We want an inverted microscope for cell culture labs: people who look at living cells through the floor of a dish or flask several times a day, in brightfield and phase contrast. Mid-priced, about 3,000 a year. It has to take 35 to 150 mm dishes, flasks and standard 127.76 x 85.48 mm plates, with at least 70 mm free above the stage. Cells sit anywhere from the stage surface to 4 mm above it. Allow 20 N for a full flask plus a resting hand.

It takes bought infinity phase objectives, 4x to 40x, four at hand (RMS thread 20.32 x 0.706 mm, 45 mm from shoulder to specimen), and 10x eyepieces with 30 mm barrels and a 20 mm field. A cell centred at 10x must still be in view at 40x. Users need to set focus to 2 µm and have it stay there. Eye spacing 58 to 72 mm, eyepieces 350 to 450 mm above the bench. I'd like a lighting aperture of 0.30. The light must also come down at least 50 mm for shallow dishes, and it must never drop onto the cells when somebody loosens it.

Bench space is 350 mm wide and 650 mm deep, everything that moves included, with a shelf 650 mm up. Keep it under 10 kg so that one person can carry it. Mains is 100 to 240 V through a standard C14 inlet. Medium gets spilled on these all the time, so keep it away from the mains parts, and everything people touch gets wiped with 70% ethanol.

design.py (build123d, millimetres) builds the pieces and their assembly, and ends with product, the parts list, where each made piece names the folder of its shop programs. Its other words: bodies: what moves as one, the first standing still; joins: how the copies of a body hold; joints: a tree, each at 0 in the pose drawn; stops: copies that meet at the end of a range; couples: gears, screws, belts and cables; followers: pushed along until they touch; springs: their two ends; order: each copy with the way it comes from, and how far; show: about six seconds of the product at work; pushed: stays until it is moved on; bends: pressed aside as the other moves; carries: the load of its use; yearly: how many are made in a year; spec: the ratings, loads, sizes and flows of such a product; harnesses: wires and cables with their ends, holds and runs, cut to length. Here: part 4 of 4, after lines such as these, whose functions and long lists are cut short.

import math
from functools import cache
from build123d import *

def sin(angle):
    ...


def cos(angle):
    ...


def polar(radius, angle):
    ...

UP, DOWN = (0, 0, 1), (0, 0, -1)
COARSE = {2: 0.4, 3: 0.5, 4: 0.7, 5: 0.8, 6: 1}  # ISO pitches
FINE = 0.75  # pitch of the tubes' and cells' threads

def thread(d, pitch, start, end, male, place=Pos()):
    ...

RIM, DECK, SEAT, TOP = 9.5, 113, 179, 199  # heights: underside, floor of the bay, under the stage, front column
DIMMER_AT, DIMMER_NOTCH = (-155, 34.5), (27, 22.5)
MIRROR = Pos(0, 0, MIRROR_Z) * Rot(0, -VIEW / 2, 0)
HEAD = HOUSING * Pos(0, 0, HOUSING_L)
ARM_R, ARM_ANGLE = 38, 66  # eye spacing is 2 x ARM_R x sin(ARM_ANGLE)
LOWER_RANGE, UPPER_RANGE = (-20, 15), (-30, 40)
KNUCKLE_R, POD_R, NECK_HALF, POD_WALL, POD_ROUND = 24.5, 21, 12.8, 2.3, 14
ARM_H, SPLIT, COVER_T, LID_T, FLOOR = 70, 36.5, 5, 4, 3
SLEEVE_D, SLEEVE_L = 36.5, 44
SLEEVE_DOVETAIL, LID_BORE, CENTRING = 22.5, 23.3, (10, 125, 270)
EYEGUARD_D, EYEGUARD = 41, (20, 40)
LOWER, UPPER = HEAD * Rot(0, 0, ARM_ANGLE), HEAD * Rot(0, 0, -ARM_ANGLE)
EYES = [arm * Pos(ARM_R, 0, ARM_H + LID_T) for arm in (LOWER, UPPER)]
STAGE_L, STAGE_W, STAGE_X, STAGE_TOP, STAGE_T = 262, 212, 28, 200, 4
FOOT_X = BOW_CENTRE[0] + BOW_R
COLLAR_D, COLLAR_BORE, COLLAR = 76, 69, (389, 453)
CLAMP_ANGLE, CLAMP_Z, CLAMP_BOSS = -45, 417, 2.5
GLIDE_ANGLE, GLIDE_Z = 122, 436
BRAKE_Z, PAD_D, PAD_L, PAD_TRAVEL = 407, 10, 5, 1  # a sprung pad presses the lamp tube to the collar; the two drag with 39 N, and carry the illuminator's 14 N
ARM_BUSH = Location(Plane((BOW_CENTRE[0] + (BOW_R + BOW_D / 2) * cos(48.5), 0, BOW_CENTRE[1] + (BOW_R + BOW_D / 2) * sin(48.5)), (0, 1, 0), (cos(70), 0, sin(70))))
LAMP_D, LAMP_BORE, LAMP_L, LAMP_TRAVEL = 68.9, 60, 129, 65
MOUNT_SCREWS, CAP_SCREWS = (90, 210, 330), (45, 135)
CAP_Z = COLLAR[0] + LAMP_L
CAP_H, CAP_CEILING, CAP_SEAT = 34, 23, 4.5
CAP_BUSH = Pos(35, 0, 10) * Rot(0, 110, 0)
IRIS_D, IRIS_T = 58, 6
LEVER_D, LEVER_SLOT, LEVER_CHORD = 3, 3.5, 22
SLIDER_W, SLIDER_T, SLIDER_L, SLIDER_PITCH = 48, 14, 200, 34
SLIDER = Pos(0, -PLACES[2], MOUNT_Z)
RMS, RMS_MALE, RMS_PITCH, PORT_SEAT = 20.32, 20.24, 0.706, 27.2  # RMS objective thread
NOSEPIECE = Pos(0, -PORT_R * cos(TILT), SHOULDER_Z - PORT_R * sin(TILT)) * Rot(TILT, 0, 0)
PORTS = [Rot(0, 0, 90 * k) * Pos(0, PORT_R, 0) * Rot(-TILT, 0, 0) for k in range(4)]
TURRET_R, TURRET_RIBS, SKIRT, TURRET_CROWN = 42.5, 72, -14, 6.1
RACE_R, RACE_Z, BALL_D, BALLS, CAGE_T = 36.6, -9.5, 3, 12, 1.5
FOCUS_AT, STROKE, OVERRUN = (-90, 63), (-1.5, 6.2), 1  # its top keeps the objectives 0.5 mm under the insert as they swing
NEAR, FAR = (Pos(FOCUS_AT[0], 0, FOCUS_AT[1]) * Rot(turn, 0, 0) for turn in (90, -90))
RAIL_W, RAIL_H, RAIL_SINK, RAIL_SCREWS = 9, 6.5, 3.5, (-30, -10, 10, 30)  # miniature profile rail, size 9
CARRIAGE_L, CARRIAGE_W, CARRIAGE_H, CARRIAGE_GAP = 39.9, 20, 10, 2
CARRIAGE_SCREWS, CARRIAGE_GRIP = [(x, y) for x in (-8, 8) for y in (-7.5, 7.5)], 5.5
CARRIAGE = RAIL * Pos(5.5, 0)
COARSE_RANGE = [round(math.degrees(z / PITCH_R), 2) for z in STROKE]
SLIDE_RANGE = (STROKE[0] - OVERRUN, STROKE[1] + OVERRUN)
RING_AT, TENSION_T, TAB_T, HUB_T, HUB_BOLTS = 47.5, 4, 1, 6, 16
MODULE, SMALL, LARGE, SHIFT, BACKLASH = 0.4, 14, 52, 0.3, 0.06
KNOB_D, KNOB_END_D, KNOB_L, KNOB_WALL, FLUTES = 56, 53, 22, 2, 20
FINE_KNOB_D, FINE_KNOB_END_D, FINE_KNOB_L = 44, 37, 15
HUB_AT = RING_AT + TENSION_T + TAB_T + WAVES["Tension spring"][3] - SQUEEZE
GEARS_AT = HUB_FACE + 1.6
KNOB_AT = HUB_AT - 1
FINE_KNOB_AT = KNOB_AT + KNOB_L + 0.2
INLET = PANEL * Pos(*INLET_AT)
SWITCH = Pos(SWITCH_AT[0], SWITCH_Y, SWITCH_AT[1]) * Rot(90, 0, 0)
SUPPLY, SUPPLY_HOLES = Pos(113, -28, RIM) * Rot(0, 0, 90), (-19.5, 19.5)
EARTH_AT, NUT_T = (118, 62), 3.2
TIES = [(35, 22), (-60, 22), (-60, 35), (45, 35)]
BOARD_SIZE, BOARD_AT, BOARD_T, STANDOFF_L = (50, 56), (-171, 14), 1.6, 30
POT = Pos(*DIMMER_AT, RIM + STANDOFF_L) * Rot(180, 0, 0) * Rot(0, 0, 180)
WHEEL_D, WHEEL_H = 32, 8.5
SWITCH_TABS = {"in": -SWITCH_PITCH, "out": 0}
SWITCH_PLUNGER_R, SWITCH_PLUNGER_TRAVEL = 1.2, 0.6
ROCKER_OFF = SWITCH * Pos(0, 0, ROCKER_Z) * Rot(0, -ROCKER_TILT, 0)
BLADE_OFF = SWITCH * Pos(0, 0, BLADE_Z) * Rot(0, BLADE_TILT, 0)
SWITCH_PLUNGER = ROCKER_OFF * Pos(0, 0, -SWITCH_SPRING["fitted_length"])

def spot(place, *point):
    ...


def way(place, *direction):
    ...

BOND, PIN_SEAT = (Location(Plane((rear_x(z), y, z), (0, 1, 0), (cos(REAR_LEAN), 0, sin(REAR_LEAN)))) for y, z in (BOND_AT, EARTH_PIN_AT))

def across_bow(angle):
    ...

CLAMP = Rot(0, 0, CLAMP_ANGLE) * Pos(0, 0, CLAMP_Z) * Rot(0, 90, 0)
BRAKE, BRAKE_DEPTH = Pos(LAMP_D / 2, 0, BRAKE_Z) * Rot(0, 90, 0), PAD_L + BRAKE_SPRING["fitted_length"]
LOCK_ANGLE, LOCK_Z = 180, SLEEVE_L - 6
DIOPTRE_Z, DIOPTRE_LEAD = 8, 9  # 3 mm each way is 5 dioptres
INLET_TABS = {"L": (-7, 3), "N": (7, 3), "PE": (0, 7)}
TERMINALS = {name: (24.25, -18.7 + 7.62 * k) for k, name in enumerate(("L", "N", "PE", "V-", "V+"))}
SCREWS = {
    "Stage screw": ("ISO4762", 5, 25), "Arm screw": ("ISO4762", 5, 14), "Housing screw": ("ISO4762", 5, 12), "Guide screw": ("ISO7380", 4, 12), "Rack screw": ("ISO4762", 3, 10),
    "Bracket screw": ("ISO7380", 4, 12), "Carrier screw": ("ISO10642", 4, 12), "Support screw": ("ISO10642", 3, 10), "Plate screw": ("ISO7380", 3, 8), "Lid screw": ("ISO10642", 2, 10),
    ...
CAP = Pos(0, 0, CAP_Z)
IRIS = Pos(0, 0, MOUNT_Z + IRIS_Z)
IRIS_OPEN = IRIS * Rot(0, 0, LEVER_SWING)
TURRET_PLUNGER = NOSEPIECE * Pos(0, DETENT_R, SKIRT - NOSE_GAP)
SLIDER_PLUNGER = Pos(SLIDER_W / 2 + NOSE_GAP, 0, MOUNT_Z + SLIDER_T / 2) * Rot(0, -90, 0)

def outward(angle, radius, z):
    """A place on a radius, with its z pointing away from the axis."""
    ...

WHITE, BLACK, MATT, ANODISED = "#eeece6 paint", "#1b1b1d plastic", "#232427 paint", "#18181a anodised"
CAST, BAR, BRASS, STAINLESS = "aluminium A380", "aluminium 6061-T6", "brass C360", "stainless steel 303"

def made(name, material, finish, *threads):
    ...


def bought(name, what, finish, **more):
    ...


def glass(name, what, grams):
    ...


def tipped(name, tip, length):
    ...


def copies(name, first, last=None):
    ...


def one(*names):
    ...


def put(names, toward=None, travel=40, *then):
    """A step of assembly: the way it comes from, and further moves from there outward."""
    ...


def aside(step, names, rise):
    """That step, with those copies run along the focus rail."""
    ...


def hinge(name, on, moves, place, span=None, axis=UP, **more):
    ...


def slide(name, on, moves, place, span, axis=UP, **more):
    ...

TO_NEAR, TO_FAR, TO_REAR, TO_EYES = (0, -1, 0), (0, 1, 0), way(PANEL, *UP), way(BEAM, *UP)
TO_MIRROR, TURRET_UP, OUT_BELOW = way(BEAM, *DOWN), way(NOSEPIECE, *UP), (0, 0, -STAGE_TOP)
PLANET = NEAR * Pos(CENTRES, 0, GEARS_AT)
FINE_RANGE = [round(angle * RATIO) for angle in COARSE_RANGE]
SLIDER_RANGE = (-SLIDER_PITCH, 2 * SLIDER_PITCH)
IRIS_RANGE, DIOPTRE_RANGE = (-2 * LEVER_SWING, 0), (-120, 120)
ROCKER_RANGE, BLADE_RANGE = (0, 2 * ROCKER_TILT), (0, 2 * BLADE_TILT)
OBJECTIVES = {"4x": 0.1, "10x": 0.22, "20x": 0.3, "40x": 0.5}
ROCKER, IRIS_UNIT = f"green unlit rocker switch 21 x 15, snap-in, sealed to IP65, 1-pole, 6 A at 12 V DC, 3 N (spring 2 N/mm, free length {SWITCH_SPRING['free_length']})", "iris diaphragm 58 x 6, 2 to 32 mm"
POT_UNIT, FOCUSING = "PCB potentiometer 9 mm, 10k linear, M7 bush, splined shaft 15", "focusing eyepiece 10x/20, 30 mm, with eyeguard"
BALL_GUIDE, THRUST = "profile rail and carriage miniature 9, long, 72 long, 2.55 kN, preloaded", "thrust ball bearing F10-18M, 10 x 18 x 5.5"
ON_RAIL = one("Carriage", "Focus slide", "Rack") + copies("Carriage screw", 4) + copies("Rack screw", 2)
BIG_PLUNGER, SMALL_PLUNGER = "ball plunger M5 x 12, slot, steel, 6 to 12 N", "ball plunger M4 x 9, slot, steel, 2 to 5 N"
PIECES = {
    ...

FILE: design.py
    **made("Eyepiece sleeve", BAR, ANODISED),
    **made("Driver board", "FR4", "green"),
    **made("Dimmer wheel", "ABS", BLACK),
    **{name: {"bought": f"{standard} M{d}x{length}"} for name, (standard, d, length) in SCREWS.items()},
    "Clinch nut": {"bought": "CLINCH M3"}, "Earth stud": {"bought": "STUD M4x12"}, "Earth nut": {"bought": "ISO4032 M4"}, "Supply washer": {"bought": "ISO7089 M3"},
    "Planet pin": {"bought": "ISO2338 3x18"}, "End pin": {"bought": "ISO2338 3x12"}, "Stop pin": {"bought": "ISO2338 2.5x6"}, "Ball": {"bought": "BALL 3"},
    "Race pin": {"bought": "ISO2338 2.5x6"}, "Arm pin": {"bought": "ISO2338 3x10"}, "Arm seal": {"bought": "ORING 38x1.5"},
    **bought("Rail", BALL_GUIDE, "ground steel", material="bearing steel", grams=27),
    **bought("Carriage", BALL_GUIDE, "ground steel", material="bearing steel", grams=26, threads=[thread(3, COARSE[3], CARRIAGE_H, CARRIAGE_H - 3, False, Pos(x, y)) for x, y in CARRIAGE_SCREWS]),
    **bought("Thrust washer", THRUST, "ground steel", material="bearing steel", grams=2), **bought("Thrust bearing", THRUST, "ground steel", material="bearing steel", grams=3),
    **bought("Drag washer", "large or penny washer ISO7093 M3, 9 x 0.8, zinc steel", "zinc steel", material="steel"),
    **bought("Earth washer", "serrated lock washer 4.3 x 8 x 0.5", "zinc steel", material="steel"),
    **tipped("Drag screw", "Drag tip", 4), **tipped("Prism set screw", "Prism screw tip", 8),
    **bought("Foot", "rubber foot 15 x 8, screw hole M3, 5 kg", "black rubber", material="rubber"),
    **bought("Standoff", "brass standoff M3 x 30, tapped at both ends", "brass", material="brass", threads=[thread(3, COARSE[3], z, abs(z - 10), False) for z in (0, STANDOFF_L)]),
    **bought("Cable sleeve", "cable sleeve 6.5 x 8, for 3.4 mm cable", "black rubber", material="rubber"),
    **bought("Stand grommet", "nylon snap bush for 14 mm hole, bore 12, 3 mm panel", BLACK, material="nylon"),
    **bought("Stage grommet", "sealing rubber grommet for an 8 mm hole, 3.4 mm cable, 4 mm panel", "black rubber", material="rubber"),
    **bought("Cable bush", "nylon cable bush 6 x 4.4 x 5.5", BLACK, material="nylon"),
    **bought("Tension spring", "wave spring washer 20 x 28 x 0.3, for 20 mm shaft, 40 N", "steel", material="spring steel", flexible=True),
    **bought("Turret spring", "multi-turn wave spring 11 x 16, free height 5, 65 N at 3", "steel", material="spring steel", grams=1),
    **bought("Hinge spring", "wave spring washer for bearing 6202, 34.6 x 29 x 0.4, 60 N", "steel", material="spring steel", flexible=True),
    **bought("Turret plunger", BIG_PLUNGER, "blackened steel", threads=[thread(5, COARSE[5], 0, -12, True)]), **bought("Turret plunger ball", BIG_PLUNGER, "steel"),
    **bought("Slider plunger", SMALL_PLUNGER, "blackened steel", threads=[thread(4, COARSE[4], 0, -9, True)]), **bought("Slider plunger ball", SMALL_PLUNGER, "steel"),
    **bought("Iris ring", IRIS_UNIT, ANODISED, grams=20),
    **bought("Iris control", IRIS_UNIT, "blackened steel", grams=10, threads=[thread(2, COARSE[2], -0.9, -4.5, False, outward(180, 22, IRIS_T / 2))]),
    **{name: piece for power, aperture in OBJECTIVES.items() for name, piece in bought(
        f"Objective {power}", f"phase contrast microscope objective {power}/{aperture}, long working distance, infinity, RMS", "satin chrome", material="brass", grams=70, threads=[thread(RMS, RMS_PITCH, 0, -4.5, True)]).items()},
    **bought("Eyepiece", "eyepiece 10x/20, 30 mm, with eyeguard", ANODISED, grams=90),
    **bought("Focusing eyepiece", FOCUSING, ANODISED, grams=60), **bought("Dioptre ring", FOCUSING, ANODISED, grams=40),
    **glass("Achromat f200", "achromatic doublet 25 mm, f 200 mm, coated 400-700 nm", 7),
    **glass("Achromat f150", "achromatic doublet 25 mm, f 150 mm, coated 400-700 nm", 7),
    **glass("Condenser lens", "singlet lens 50 mm, plano-convex, f 100 mm, glass", 26),
    **glass("Condenser back lens", "singlet lens 50 mm, plano-convex, f 200 mm, glass", 18),
    **glass("Collector lens", "aspheric condenser lens 50 mm, f 40 mm, glass", 58),
    **glass("Splitter prism", "beam splitter rhomb prism 18 mm, 38 mm offset, 50:50, with cemented 18 mm compensator", 53),
    **glass("Rhomb prism", "rhomb prism 18 mm, 38 mm offset", 31),
    **bought("Mirror", "front surface mirror 24 x 22 x 2", "chrome", material="glass", grams=3),
    **bought("LED module", "white LED module 5 W, 9 V 550 mA, on 25 mm aluminium core board", "white", grams=3),
    **bought("Mains inlet", "IEC appliance inlet C14, 10 A, with fuse, snap-in, 2 mm panel", BLACK, grams=18),  # its drawer takes a 5 x 20 fuse, T1A
    **bought("Switch housing", ROCKER, BLACK, grams=4), **bought("Switch rocker", ROCKER, "#0c7a55 plastic", grams=1),
    **bought("Switch plunger", ROCKER, "white plastic", material="nylon", grams=0.02), **bought("Switch blade", ROCKER, "silver", material="brass", grams=0.3),
    **bought("Switch spring", ROCKER, "steel", material="spring steel", grams=0.05),
    **bought("Power supply", "enclosed power supply 12 V 15 W, 1.3 A, 62.5 x 51 x 28, input 100 to 240 V", "aluminium", grams=130, threads=[thread(3, COARSE[3], 0, 2, False, Pos(x, 0)) for x in SUPPLY_HOLES]),
    **bought("Potentiometer", POT_UNIT, "#2e6b45 plastic", grams=4), **bought("Potentiometer shaft", POT_UNIT, "aluminium", grams=2),
    **bought("Dish", "Petri dish 90 x 15, base", "clear", material="PS", grams=8, prop=True),
}

BODIES = {
    "frame": one("Stand"),
    "tension ring": one("Tension ring"),
    "keyed washer": one("Keyed washer"),
    "coarse knob": one("Gear hub", "Coarse knob", "Planet pin") + copies("Knob screw", 3),
    "fine knobs": one("Fine shaft", "Sun gear", "Drag washer", "Drag spring") + copies("Fine knob", 2) + copies("Fine hub", 2) + copies("Fine set screw", 2),
    **{f"gear {k}": [f"Gear pinion-{k}", f"Gear wheel-{k}"] for k in (1, 2, 3)},
    "pinion": one("Pinion shaft", "Output wheel", "Plain hub", "End pin", "Hub set screw") + ["Coarse knob-2"] + copies("Knob screw", 4, 6),
    "nosepiece": ON_RAIL + one("Carrier", "Turret support", "Turret stud", "Turret spring", "Thrust bearing", "Turret plunger", "Ball cage")
    + copies("Carrier screw", 2) + copies("Support screw", 4) + copies("Ball", BALLS),
    "turret": one("Turret", "Race ring", "Race pin", "Thrust washer", *[f"Objective {power}" for power in OBJECTIVES]),
    "turret ball": one("Turret plunger ball"),
    "clamp screw": one("Clamp screw"),
    "brake pad": one("Brake pad"),
    "illuminator": one("Lamp tube", "Lamp cap", "LED module", "Diffuser", "Collector lens", "Condenser mount", "Iris ring", "Iris set screw", "Slider plate", "Condenser barrel", "Condenser lens", "Slider plunger")
    + one("Cable sleeve", "Condenser spacer", "Condenser back lens", "Slider liner")
    + copies("LED screw", 2) + copies("Condenser ring", 2) + copies("Plate screw", 4) + copies("Cap set screw", 2) + copies("Mount set screw", 3),
    "iris": one("Iris control", "Iris lever"),
    "slider": one("Slider", "Ring stop Ph0", "Ring stop Ph1", "Ring stop Ph2") + copies("Slider stop", 2),
    "slider ball": one("Slider plunger ball"),
    "lower arm": one("Lower arm", "Knuckle cover", "Splitter prism", "Lower lid", "Eyepiece sleeve", "Eyepiece set screw", "Focusing eyepiece", "Prism set screw", "Prism screw tip", "Arm plug")
    + ["Stop pin-2", "Bearing shaft-2", "Hinge spring-2"] + copies("Lid screw", 4) + copies("Lid set screw", 3),
    "upper arm": one("Upper arm", "Rhomb prism", "Upper lid", "Cover disc", "Eyepiece") + ["Eyepiece sleeve-2", "Eyepiece set screw-2", "Prism set screw-2", "Prism screw tip-2"]
    + copies("Lid screw", 5, 8) + copies("Lid set screw", 4, 6),
    "dioptre ring": one("Dioptre ring"),
    "rocker": one("Switch rocker", "Switch spring"),
    "switch plunger": one("Switch plunger"),
    "switch blade": one("Switch blade"),
    "dimmer": one("Potentiometer shaft", "Dimmer wheel"),
    "dish": one("Dish"),
}

JOINTS = [
    {**hinge("tension", "frame", "tension ring", NEAR * Pos(0, 0, RING_AT), (-120, 120), holds_by=one("Tension ring", "Focus sleeve")), "type": "screw", "pitch": FINE},
    slide("washer", "frame", "keyed washer", NEAR * Pos(0, 0, RING_AT + TENSION_T), (-0.3, 0.3)),
    hinge("coarse", "frame", "coarse knob", NEAR * Pos(0, 0, HUB_AT), COARSE_RANGE, holds_by=one("Tension spring", "Gear hub")),
    hinge("fine", "coarse knob", "fine knobs", NEAR * Pos(0, 0, GEARS_AT), FINE_RANGE, holds_by=one("Drag washer", "Coarse knob")),
    *[hinge(f"gear {k}", "coarse knob", f"gear {k}", place) for k, place in ((1, PLANET), (2, NEAR * Pos(0, 0, GEARS_AT)), (3, PLANET))],
    hinge("pinion", "coarse knob", "pinion", NEAR),
    slide("lift", "frame", "nosepiece", CARRIAGE * Pos(0, 0, RAIL_H / 2), SLIDE_RANGE, (1, 0, 0)),
    hinge("turret", "nosepiece", "turret", NOSEPIECE, holds_by=one("Turret plunger ball", "Race ring")),
    slide("turret click", "nosepiece", "turret ball", TURRET_PLUNGER, (-0.6, 0.29)),
    {**hinge("clamp", "frame", "clamp screw", CLAMP, (0, 8 * 360)), "type": "screw", "pitch": COARSE[5], "comes_out": True},
    slide("illuminator", "frame", "illuminator", Pos(0, 0, COLLAR[0]), (-LAMP_TRAVEL, 0), after={"clamp": 360}, holds_by=one("Clamp screw", "Lamp tube")),
    slide("brake", "frame", "brake pad", BRAKE, (0, PAD_TRAVEL)),
    hinge("iris", "illuminator", "iris", IRIS, IRIS_RANGE, holds_by=one("Iris ring", "Iris control")),
    slide("slider", "illuminator", "slider", SLIDER, SLIDER_RANGE, (0, 1, 0), holds_by=one("Slider plunger ball", "Slider")),
    slide("slider click", "illuminator", "slider ball", SLIDER_PLUNGER, (-0.55, 0.25)),
    hinge("head", "frame", "lower arm", HEAD, LOWER_RANGE, holds_by=one("Hinge spring", "Lower arm")),
    hinge("eye spacing", "lower arm", "upper arm", HEAD * Pos(0, 0, SPLIT), UPPER_RANGE, holds_by=["Hinge spring-2", "Upper arm-1"]),
    {**hinge("dioptre", "lower arm", "dioptre ring", EYES[0], DIOPTRE_RANGE, holds_by=one("Focusing eyepiece", "Dioptre ring")), "type": "screw", "pitch": DIOPTRE_LEAD},
    hinge("switch", "frame", "rocker", ROCKER_OFF, ROCKER_RANGE, (0, 1, 0), holds_by=one("Switch plunger", "Switch blade")),
    slide("switch click", "rocker", "switch plunger", SWITCH_PLUNGER, (0, SWITCH_PLUNGER_TRAVEL)),
    hinge("switch contact", "frame", "switch blade", BLADE_OFF, BLADE_RANGE, (0, -1, 0)),
    hinge("dimmer", "frame", "dimmer", POT, (-150, 150), holds_by=one("Potentiometer", "Potentiometer shaft")),
    slide("dish", "frame", "dish", Pos(0, 0, STAGE_TOP), (0, 55), TO_NEAR, loose=True),
]

ORDER = [
    put("Stand-1"),
    {"group": "relay", "steps": [
        put("Relay tube-1"), put("Achromat f150-1", TO_MIRROR, 30), put("Lens ring-2", TO_MIRROR, 30),
        *[put(name, TO_EYES, 90) for name in ("Achromat f200-2", "Lens spacer-1", "Achromat f150-2", "Lens ring-3")]]},
    {"group": "head", "steps": [
        put("Tube housing-1"), put("Viewing tube-1", TO_MIRROR, 170), put("@relay", TO_MIRROR, 170), put("Tube foot-1", TO_MIRROR, 110),
        *[put(names, TO_EYES, 160) for names in ("Stop pin-1", "Lower arm-1", "Hinge spring-1", "Bearing shaft-1", "Splitter prism-1")],
        put(one("Prism set screw", "Prism screw tip", "Arm plug"), way(LOWER, *TO_NEAR), 60),
        *[put(names, TO_EYES, 160) for names in ("Knuckle cover-1", "Stop pin-2", copies("Lid screw", 2), "Upper arm-1", "Hinge spring-2", "Bearing shaft-2", "Rhomb prism-1")],
        put(["Prism set screw-2", "Prism screw tip-2"], way(UPPER, *TO_FAR), 60),
        *[put(names, TO_EYES, 160) for names in (
            "Lower lid-1", "Upper lid-1", copies("Lid screw", 3, 8), "Cover disc-1", copies("Eyepiece sleeve", 2), "Eyepiece-1", one("Focusing eyepiece", "Dioptre ring"))],
        *[put(f"Lid set screw-{3 * n + k}", way(eye, *polar(1, angle), 0), 25, way(eye, *polar(5, angle), 120)) for n, eye in enumerate(EYES) for k, angle in enumerate(CENTRING, 1)],
        *[put(f"Eyepiece set screw-{k}", way(eye, *polar(1, LOCK_ANGLE), 0), 8, way(eye, 0, 0, 100)) for k, eye in enumerate(EYES, 1)]]},
    put("@head", TO_EYES, 120),
    put(copies("Housing screw", 3), TO_MIRROR, 20, OUT_BELOW),
    {"group": "tube lens", "steps": [put("Lens cell-1"), put("Achromat f200-1", UP, 20), put("Lens ring-1", UP, 20)]},
    put("@tube lens", UP, 120),
    {"group": "mirror", "steps": [put("Mirror plate-1"), *[put(names, way(MIRROR, *UP)) for names in ("Mirror-1", copies("Mirror spring", 3), "Mirror bracket-1")], put(copies("Mirror screw", 3), way(MIRROR, *DOWN))]},
    {"group": "guide", "steps": [
        put("Focus guide-1"), put(one("Rail", "Carriage"), TO_NEAR), aside(put(copies("Rail screw", 2), TO_NEAR), one("Carriage"), 9), aside(put(copies("Rail screw", 3, 4), TO_NEAR), one("Carriage"), -20),
        *[put(names, TO_NEAR, 70) for names in ("Focus slide-1", copies("Carriage screw", 4), "Rack-1", copies("Rack screw", 2), "@mirror", copies("Bracket screw", 2))]]},
    put("@guide", DOWN, 120),
    put(copies("Guide screw", 4), TO_FAR, 80),  # tightened once the sleeve has lined the guide up
    {"group": "sleeve", "steps": [put("Focus sleeve-1"), *[put(name, TO_FAR, 120) for name in one("Gear hub", "Tension spring", "Keyed washer", "Tension ring")], put("Planet pin-1", TO_NEAR)]},
    aside(put("@sleeve", TO_NEAR, 170), ON_RAIL, -17),
    put("Sleeve set screw-1", DOWN, 70),
    {"group": "pinion", "steps": [put("Pinion shaft-1"), put("Output wheel-1", TO_NEAR)]},
    aside(put("@pinion", TO_NEAR, 180), ON_RAIL, -17),  # the rack then runs into mesh from below
    {"group": "far hub", "steps": [put("Plain hub-1"), put("End pin-1", TO_NEAR)]},
    put("@far hub", TO_FAR, 70),
    put("Hub set screw-1", way(FAR, 1, 0, 0), 30, (0, 70, 0)),
    *[step for k in (3, 2, 1) for step in ({"group": f"gear {k}", "steps": [put(f"Gear pinion-{k}"), put(f"Gear wheel-{k}", TO_NEAR)]}, put(f"@gear {k}", TO_NEAR, 70))],
    {"group": "fine shaft", "steps": [put("Fine shaft-1"), put("Sun gear-1", TO_NEAR)]},
    put("@fine shaft", TO_NEAR, 220),
    *[{"group": f"fine knob {k}", "steps": [put(f"Fine hub-{k}"), put(f"Fine knob-{k}", side)]} for k, side in ((1, TO_NEAR), (2, TO_FAR))],
    *[put(names, TO_NEAR, 70) for names in ("Coarse knob-1", copies("Knob screw", 3), "Drag washer-1", "Drag spring-1", "@fine knob 1")],
    *[put(names, TO_FAR, 70) for names in ("Coarse knob-2", copies("Knob screw", 4, 6), "@fine knob 2")],
    put(copies("Fine set screw", 2), (1, 0, 0), 40, (0, 0, STAGE_TOP)),
    {"group": "turret", "steps": [put("Turret-1"), *[put(name, way(NOSEPIECE, *DOWN)) for name in one("Race pin", "Race ring")]]},
    {"group": "nosepiece", "steps": [put("Carrier-1"), *[put(names, TURRET_UP) for names in (
        one("Turret plunger", "Turret plunger ball"), "Turret support-1", copies("Support screw", 4), "Ball cage-1", copies("Ball", BALLS), "@turret",
        one("Thrust washer", "Thrust bearing"), "Turret spring-1", "Turret stud-1")]]},
    put("@nosepiece", UP, 100),
    put(copies("Carrier screw", 2), UP, 100),
    *[put(f"Objective {power}-1", way(NOSEPIECE * port, *UP), 8, (0, 0, 80)) for power, port in zip(("10x", "40x", "20x", "4x"), PORTS)],
    {"group": "barrel", "steps": [put("Condenser barrel-1"), *[put(name, DOWN) for name in ("Condenser back lens-1", "Condenser spacer-1", "Condenser lens-1", "Condenser ring-2")]]},
    {"group": "slider", "steps": [put("Slider-1"), put(one("Ring stop Ph0", "Ring stop Ph1", "Ring stop Ph2"), UP)]},
    {"group": "condenser", "steps": [
        put("Condenser mount-1"), put(one("Iris ring", "Iris control"), UP), put("Iris set screw-1", (1, 0, 0)), put("Iris lever-1", way(IRIS_OPEN, -1, 0, 0)),
        put("Slider liner-1", DOWN), put("@slider", DOWN), put(copies("Slider stop", 2), UP),
        put("Slider plate-1", DOWN), put(copies("Plate screw", 4), DOWN), put(one("Slider plunger", "Slider plunger ball"), (1, 0, 0)), put("@barrel", DOWN)]},
    {"group": "lamp", "steps": [put("Lamp cap-1"), put("Cable sleeve-1", way(CAP_BUSH, *UP)), *[put(names, DOWN, 50) for names in ("LED module-1", copies("LED screw", 2), "Diffuser-1", "Collector lens-1", "Condenser ring-1")]]},
    {"group": "arm", "steps": [
        put("Arm-1"), put(copies("Arm pin", 2), DOWN), put("Arm seal-1", DOWN), put("Cable bush-1", way(ARM_BUSH, *UP)),
        *[put(name, (-1, 0, 0), 30, (0, 0, 70)) for name in one("Brake spring", "Brake pad")], put("Lamp tube-1", UP, 100),
        *[put(name, (*polar(1, angle), 0)) for name, angle in (("Lamp guide screw-1", GLIDE_ANGLE), (one("Drag screw", "Drag tip"), -GLIDE_ANGLE), ("Clamp screw-1", CLAMP_ANGLE))],
        put("@condenser", DOWN), *[put(f"Mount set screw-{k}", (*polar(1, angle), 0)) for k, angle in enumerate(MOUNT_SCREWS, 1)],
        put("@lamp", UP, 50), *[put(f"Cap set screw-{k}", (*polar(1, angle), 0)) for k, angle in enumerate(CAP_SCREWS, 1)]]},
    {"group": "stage", "steps": [put("Stage-1"), put("Stage grommet-1", UP), put("@arm", UP), put(copies("Arm screw", 3), DOWN)]},
    put("Stand grommet-1", UP),
    put("@stage", UP, 60),
    put(copies("Stage screw", 3), UP),
    put("Stage insert-1", UP, 20, (0, -200, 0)),
    put(one("Switch housing", "Switch rocker", "Switch spring", "Switch plunger", "Switch blade"), TO_NEAR, 90),
    {"group": "dimmer", "steps": [put("Driver board-1"), put(one("Potentiometer", "Potentiometer shaft"), DOWN), put("Dimmer wheel-1", DOWN)]},
    {"group": "chassis", "steps": [
        put("Bottom cover-1"), put(copies("Clinch nut", 4), UP), put("Earth stud-1", DOWN), put("Earth nut-1", UP), put(copies("Foot", 4), DOWN), put(copies("Foot screw", 4), DOWN),
        put("Power supply-1", UP), put(copies("Supply washer", 2), DOWN), put(copies("Supply screw", 2), DOWN), put(copies("Standoff", 3), UP), put(copies("Board screw", 3), DOWN), put("@dimmer", UP), put(copies("Board screw", 4, 6), UP)]},
    put("@chassis", DOWN, 60),
    put(copies("Cover screw", 6), DOWN),
    *[put(name, UP, 12, (80, 0, 0)) for name in ("Earth washer-3", "Earth nut-2")],
    *[put(names, way(BOND, *UP)) for names in (copies("Earth washer", 2), one("Earth screw", "Earth pin"))],
    {"group": "panel", "steps": [put("Rear cover-1"), put("Mains inlet-1", TO_REAR)]},
    put("@panel", TO_REAR, 50),
    put(copies("Panel screw", 2) + copies("Short panel screw", 2), TO_REAR),
    put("Dish-1", UP, 20, (0, -200, 0)),
]


def terminal(name):
    return {"on": "Power supply-1", "by": "fork", "at": spot(SUPPLY, *TERMINALS[name], 17.5), "out": TO_FAR, "row": UP}


def tie(k):
    return {"tie": "Bottom cover-1", "at": (*TIES[k], RIM + 2), "along": (1, 0, 0)}


MAINS_WIRE = "0.75 mm2 "
LAMP_PLUG = {"by": "JST SM 2", "at": (FOOT_X - 12, 0, 115), "row": TO_FAR, "after": "@chassis"}  # within reach of the rear window
HARNESSES = [
    {"name": "Mains", "after": "@chassis",
     "ends": {**{f"inlet {pole}": {"on": "Mains inlet-1", "by": "spade 6.3", "at": spot(INLET, x, y, -24), "out": way(INLET, *DOWN)} for pole, (x, y) in INLET_TABS.items()},
              **{f"supply {pole}": terminal(pole) for pole in ("L", "N", "PE")},
              "stand": {"on": "Earth washer-1", "by": "ring M4", "at": spot(BOND, 0, 0, 0.5), "out": TO_NEAR, "row": way(BOND, *UP)},
              "stud": {"on": "Earth nut-1", "by": "ring M4", "at": (*EARTH_AT, RIM + NUT_T), "out": (-1, 0, 0), "row": UP}},
     "holds": {"breakout": {"at": (92, 38, 38), "along": (0.8, 0.2, 0.55)}},
     "runs": [*[["breakout", 75, f"inlet {pole}"] for pole in INLET_TABS], *[["breakout", mm, end] for mm, end in ((60, "supply L"), (50, "supply N"), (45, "supply PE"), (45, "stud"), (90, "stand"))]],
     "wires": [["L", "inlet L.1", "supply L.1", MAINS_WIRE + "brown", 0.2], ["N", "inlet N.1", "supply N.1", MAINS_WIRE + "blue", 0.2],
               ["PE", "inlet PE.1", "stud.1", MAINS_WIRE + "green-yellow"], ["PE", "stud.1", "supply PE.1", MAINS_WIRE + "green-yellow"],
               ["PE", "inlet PE.1", "stand.1", MAINS_WIRE + "green-yellow"]]},
    {"name": "Supply", "after": "Board screw-6",
     "ends": {"plus": terminal("V+"), "minus": terminal("V-"), "board": {"board": "Driver board-1", "ref": "J1"},
              **{f"switch {name}": {"on": "Switch housing-1", "by": "spade 4.8", "at": spot(SWITCH, x, 0, -12.5), "out": TO_FAR, "after": "@chassis"} for name, x in SWITCH_TABS.items()}},
     "holds": {"fork": {"at": (55, 22, RIM + 3), "along": (-1, 0, 0)}, "rear": tie(0), "front": tie(1)},
     "runs": [["switch in", 60, "rear"], ["switch out", 60, "rear"],
              *[{"via": via, "cover": "sleeve"} for via in (["plus", 55, "fork"], ["minus", 62, "fork"], ["fork", 20, "rear"], ["rear", 100, "front", 95, "board"])]],
     "wires": [["V+", "plus.1", "switch in.1", "AWG22 red", 0.6], ["+12V", "switch out.1", "board.1", "AWG22 red", 0.6], ["GND", "minus.1", "board.2", "AWG22 black", 0.6]]},
    {"name": "Lamp lead", "after": "Board screw-6",
     "ends": {"board": {"board": "Driver board-1", "ref": "J2"}, "socket": {**LAMP_PLUG, "out": DOWN, "mates": "Lamp.plug"}},
     "holds": {"front": tie(2), "rear": tie(3)},
     "runs": [["board", 95, "front", 110, "rear", 150, (75, 28, 55), "socket"]],
     "cables": [{"kind": "2x0.14 flex cable", "d": 3.4, "from": "board", "to": "socket", "cores": [["+12V", "2", "1", "red", 0.55], ["LED-", "1", "2", "black", 0.55]]}]},
    {"name": "Lamp", "after": "@lamp",
     "ends": {"plug": {**LAMP_PLUG, "out": UP, "mates": "Lamp lead.socket", "fitted_in_place": True},
              "led": {"on": "LED module-1", "by": "solder", "at": spot(CAP, 8, 0, CAP_CEILING - 1.6), "out": (cos(25), 0, -sin(25)), "row": TO_FAR, "pitch": 3, "after": "LED screw-2"}},
     "holds": {"stage": {"by": "Stage grommet-1", "at": (FOOT_X, 0, STAGE_TOP - STAGE_T / 2), "along": UP, "after": "@arm"},
               "cap": {"by": "Cable sleeve-1", "at": spot(CAP * CAP_BUSH, 0, 0, -2.5), "along": way(CAP_BUSH, *UP)}},
     "runs": [["plug", 76, "stage", 380,  # it slides into the arm as the lamp is lowered
               *[spot(across_bow(angle), 0, 0, 0) for angle in (10, 25, 40)], *[spot(ARM_BUSH, 0, 0, z) for z in (-12, 0, 12)], (58, 0, 490), "cap", 26, "led"]],
     "cables": [{"kind": "2x0.14 flex cable", "d": 3.4, "from": "plug", "to": "led", "cores": [["+12V", "1", "1", "red", 0.55], ["LED-", "2", "2", "black", 0.55]]}]},
]


def act(name, joint, span, grip, at, by, curve):
    return {"act": name, "joint": joint, "from": span[0], "to": span[1], "grip": f"{grip}-1", "at": at, "hold": "Stand-1", "by": by, "curve": curve, "source": "worked"}


ACTS = [
    act("key press", "switch", ROCKER_RANGE, "Switch rocker", spot(SWITCH, 6, 0, 4.4), ["Switch spring-1", one("Switch plunger", "Switch blade")],
        [(0, 0), (0.5, 2.9), (7.4, 2.4), (12.6, -0.5), (19.5, -1), (20, 2)]),
    act("set brightness", "dimmer", (-150, 150), "Dimmer wheel", (DIMMER_AT[0], DIMMER_AT[1] + WHEEL_D / 2, RIM + 8), ["grease"], [(-150, 12), (-145, 10), (145, 10), (150, 40)]),
    act("slide dish on the stage", "dish", (0, 55), "Dish", (-44, 0, STAGE_TOP + 10), [one("Dish", "Stage")], [(0, 0.04), (2, 0.03), (55, 0.03)]),
    act("change objective", "turret", (0, 90), "Turret", spot(NOSEPIECE, -TURRET_R, 0, -9), [one("Turret plunger ball", "Race ring"), "Turret spring-1", "the bought plunger's spring"],
        [(0, 0), (0.5, 210), (1.7, 230), (2.5, 45), (87.5, 45), (88.5, -90), (90, 0)]),
    act("coarse focus", "coarse", (0, COARSE_RANGE[1]), "Coarse knob", spot(NEAR, 0, KNOB_D / 2 - 1, KNOB_AT + 14), ["Tension spring-1", one("Tension spring", "Gear hub"), "grease"], [(0, 240), (2, 220), (57, 220), (COARSE_RANGE[1], 500)]),
    act("fine focus", "fine", (0, 360), "Fine knob", spot(NEAR, 0, FINE_KNOB_D / 2 - 1.6, FINE_KNOB_AT + 7), ["Drag spring-1", one("Drag washer", "Coarse knob")], [(0, 14), (5, 10), (360, 10)]),
    act("set eye spacing", "eye spacing", UPPER_RANGE, "Upper arm", spot(UPPER, ARM_R + POD_R - 0.5, 0, 50), ["Hinge spring-2", ["Hinge spring-2", "Upper arm-1"], "grease"], [(-30, 5), (-28, 4.5), (40, 4)]),
    act("set dioptre", "dioptre", DIOPTRE_RANGE, "Dioptre ring", spot(EYES[0], EYEGUARD_D / 2, 0, SLEEVE_L + 30), ["grease"], [(-120, 35), (-115, 30), (115, 30), (120, 90)]),
    act("move phase slider", "slider", (0, SLIDER_PITCH), "Slider", spot(SLIDER, 0, 8 - SLIDER_L / 2, SLIDER_T), [one("Slider plunger ball", "Slider"), "the bought plunger's spring"],
        [(0, 0), (0.3, 3.8), (1, 4.2), (1.5, 1.6), (32.5, 1.6), (33.3, -0.6), (34, 0)]),
    act("set iris", "iris", IRIS_RANGE[::-1], "Iris lever", spot(IRIS_OPEN, -51, LEVER_D / 2, IRIS_T / 2), ["friction of the bought iris's leaves"], [(0, 1.2), (-2, 1), (-73, 1), (IRIS_RANGE[0], 3)]),
    act("loosen clamp", "clamp", (0, 360), "Clamp screw", spot(CLAMP, 0, 4.5, LAMP_D / 2 + 20), [one("Clamp screw", "Lamp tube")], [(0, 150), (15, 10), (360, 5)]),
    act("lower illuminator", "illuminator", (0, -LAMP_TRAVEL), "Lamp cap", (0, -35, CAP_Z + CAP_H / 2), ["Brake spring-1", one("Brake pad", "Lamp tube"), one("Lamp tube", "Arm")], [(0, 28), (-2, 25), (-LAMP_TRAVEL, 25)]),
]

product = {
    "name": "Inverted cell culture microscope",
    "yearly": 3000,
    "pieces": PIECES,
    "bodies": BODIES,
    "joins": [
        *[[name, "Bottom cover-1", "press"] for name in copies("Clinch nut", 4) + one("Earth stud")],
        *[[*one(a, b), how] for a, b, how in (
            ("Planet pin", "Gear hub", "press"), ("End pin", "Plain hub", "press"), ("Output wheel", "Pinion shaft", "press"), ("Sun gear", "Fine shaft", "press"), ("Race pin", "Turret", "press"),
            ("Dimmer wheel", "Potentiometer shaft", "press"), ("Stop pin", "Tube housing", "press"), ("Stand grommet", "Stand", "snap"), ("Stage grommet", "Stage", "snap"), ("Cable bush", "Arm", "glue"), ("Race ring", "Turret", "glue"), ("Cable sleeve", "Lamp cap", "press"),
            ("Mirror", "Mirror plate", "glue"), ("Splitter prism", "Lower arm", "glue"), ("Rhomb prism", "Upper arm", "glue"), ("Viewing tube", "Tube housing", "glue"), ("Cover disc", "Upper lid", "glue"),
            ("Ring stop Ph0", "Slider", "glue"), ("Ring stop Ph1", "Slider", "glue"), ("Ring stop Ph2", "Slider", "glue"), ("Tube foot", "Viewing tube", "glue"),
            ("Switch housing", "Stand", "snap"), ("Mains inlet", "Rear cover", "snap"), ("Potentiometer", "Driver board", "solder"), ("Stage insert", "Stage", "rests"))],
        ["Stop pin-2", "Knuckle cover-1", "press"],
        *[join for k in (1, 2) for join in ([f"Fine knob-{k}", f"Fine hub-{k}", "overmould"], [f"Arm pin-{k}", "Arm-1", "press"])],
        *[[f"Gear wheel-{k}", f"Gear pinion-{k}", "press"] for k in (1, 2, 3)],
        # Thread lock
        *[[*one(a, b), "glue"] for a, b in (
            ("Drag screw", "Arm"), ("Lamp guide screw", "Arm"), ("Slider plunger", "Condenser mount"), ("Iris lever", "Iris control"), ("Turret stud", "Turret support"),
            ("Turret plunger", "Carrier"), ("Sleeve set screw", "Focus guide"), ("Hub set screw", "Plain hub"), ("Relay tube", "Tube housing"), ("Bearing shaft", "Relay tube"),
            ("Prism set screw", "Lower arm"), ("Arm plug", "Lower arm"))],
        ["Bearing shaft-2", "Knuckle cover-1", "glue"], ["Prism set screw-2", "Upper arm-1", "glue"],
        *[[name, "Mirror bracket-1", "glue"] for name in copies("Mirror screw", 3)],
    ],
    "joints": JOINTS,
    "stops": [
        {"joint": "lift", "at": SLIDE_RANGE[0], "between": one("Carrier", "Stand")}, {"joint": "lift", "at": SLIDE_RANGE[1], "between": one("Focus slide", "Stand")},
        *[{"joint": "coarse", "at": at, "between": one("End pin", "Stand")} for at in COARSE_RANGE],  # it stops the pinion, whichever knob turns it
        {"joint": "illuminator", "at": 0, "between": one("Condenser mount", "Arm")}, {"joint": "illuminator", "at": -LAMP_TRAVEL, "between": one("Lamp cap", "Arm")},
        {"joint": "slider", "at": SLIDER_RANGE[0], "between": ["Slider stop-2", "Condenser mount-1"]}, {"joint": "slider", "at": SLIDER_RANGE[1], "between": one("Slider stop", "Condenser mount")},
        {"joint": "brake", "at": 0, "between": one("Brake pad", "Lamp tube")}, {"joint": "brake", "at": PAD_TRAVEL, "between": one("Brake pad", "Arm")},
        *[{"joint": "switch", "at": at, "between": one("Switch rocker", "Switch housing")} for at in ROCKER_RANGE],
        *[{"joint": "switch contact", "at": at, "between": one("Switch blade", "Switch housing")} for at in BLADE_RANGE],
        *[{"joint": "iris", "at": at, "between": one("Iris lever", "Condenser mount")} for at in IRIS_RANGE],
        *[{"joint": "head", "at": at, "between": one("Lower arm", "Stop pin")} for at in LOWER_RANGE],
        *[{"joint": "eye spacing", "at": at, "between": ["Upper arm-1", "Stop pin-2"]} for at in UPPER_RANGE],
    ],
    "couples": [{"follows": follows, "drive": drive, "ratio": -SMALL / LARGE, "between": pair} for follows, drive, pair in (
        ("gear 1", "fine", one("Gear wheel", "Sun gear")), ("gear 2", "gear 1", ["Gear wheel-2", "Gear pinion-1"]),
        ("gear 3", "gear 2", ["Gear wheel-3", "Gear pinion-2"]), ("pinion", "gear 3", ["Output wheel-1", "Gear pinion-3"]))],
    "followers": [
        {"joint": "lift", "between": one("Rack", "Pinion shaft"), "pushed": True},
        {"joint": "washer", "between": one("Keyed washer", "Tension ring"), "toward": -1},
        {"joint": "turret click", "between": one("Turret plunger ball", "Race ring"), "toward": 1},
        {"joint": "slider click", "between": one("Slider plunger ball", "Slider"), "toward": 1},
        {"joint": "switch contact", "between": one("Switch blade", "Switch rocker"), "pushed": True},
        {"joint": "switch click", "between": one("Switch plunger", "Switch blade"), "toward": -1},
    ],
    "springs": [
        {"copy": "Tension spring-1", "from": ["keyed washer", spot(NEAR, 0, 0, RING_AT + TENSION_T + TAB_T)], "to": ["coarse knob", spot(NEAR, 0, 0, HUB_AT)]},
        {"copy": "Brake spring-1", "from": ["frame", spot(BRAKE, 0, 0, BRAKE_DEPTH)], "to": ["brake pad", spot(BRAKE, 0, 0, PAD_L)]},
        {"copy": "Switch spring-1", "from": ["rocker", spot(ROCKER_OFF, 0, 0, 0)], "to": ["switch plunger", spot(SWITCH_PLUNGER, 0, 0, 0)]},
    ],
    "bends": [one("Tension spring", "Keyed washer"), one("Tension spring", "Gear hub"), one("Hinge spring", "Bearing shaft"), ["Hinge spring-2", "Bearing shaft-2"]],
    "harnesses": HARNESSES,
    "order": ORDER,
    "show": [
        {"move": {"switch": ROCKER_RANGE[1]}, "seconds": 0.25}, {"light": True, "seconds": 0.25},
        {"move": {"turret": 90}, "seconds": 1.2}, {"move": {"coarse": 28, "dimmer": 120}, "seconds": 1}, {"move": {"fine": 180}, "seconds": 0.8},
        {"move": {"slider": SLIDER_PITCH, "iris": -40}, "seconds": 1}, {"move": {"eye spacing": 30, "head": -15}, "seconds": 1},
    ],
    "carries": [{"on": one("Stage"), "newtons": 20}],
    "spec": {
        "size": [545, 225, 552], "grams": 8250, "volts": 230, "watts": 8, "meets": ["ethanol"], "range_c": [15, 40],
        "mates": [["Turret-1", "RMS nosepiece"], ["Objective 10x-1", "RMS objective"], ["Dish-1", "dish 90"]],
        "work": [{"drive": "coarse", "by": "finger", "out": "lift", "travel": STROKE[1] - STROKE[0], "newtons": 10}],
        "acts": ACTS,
    },
}
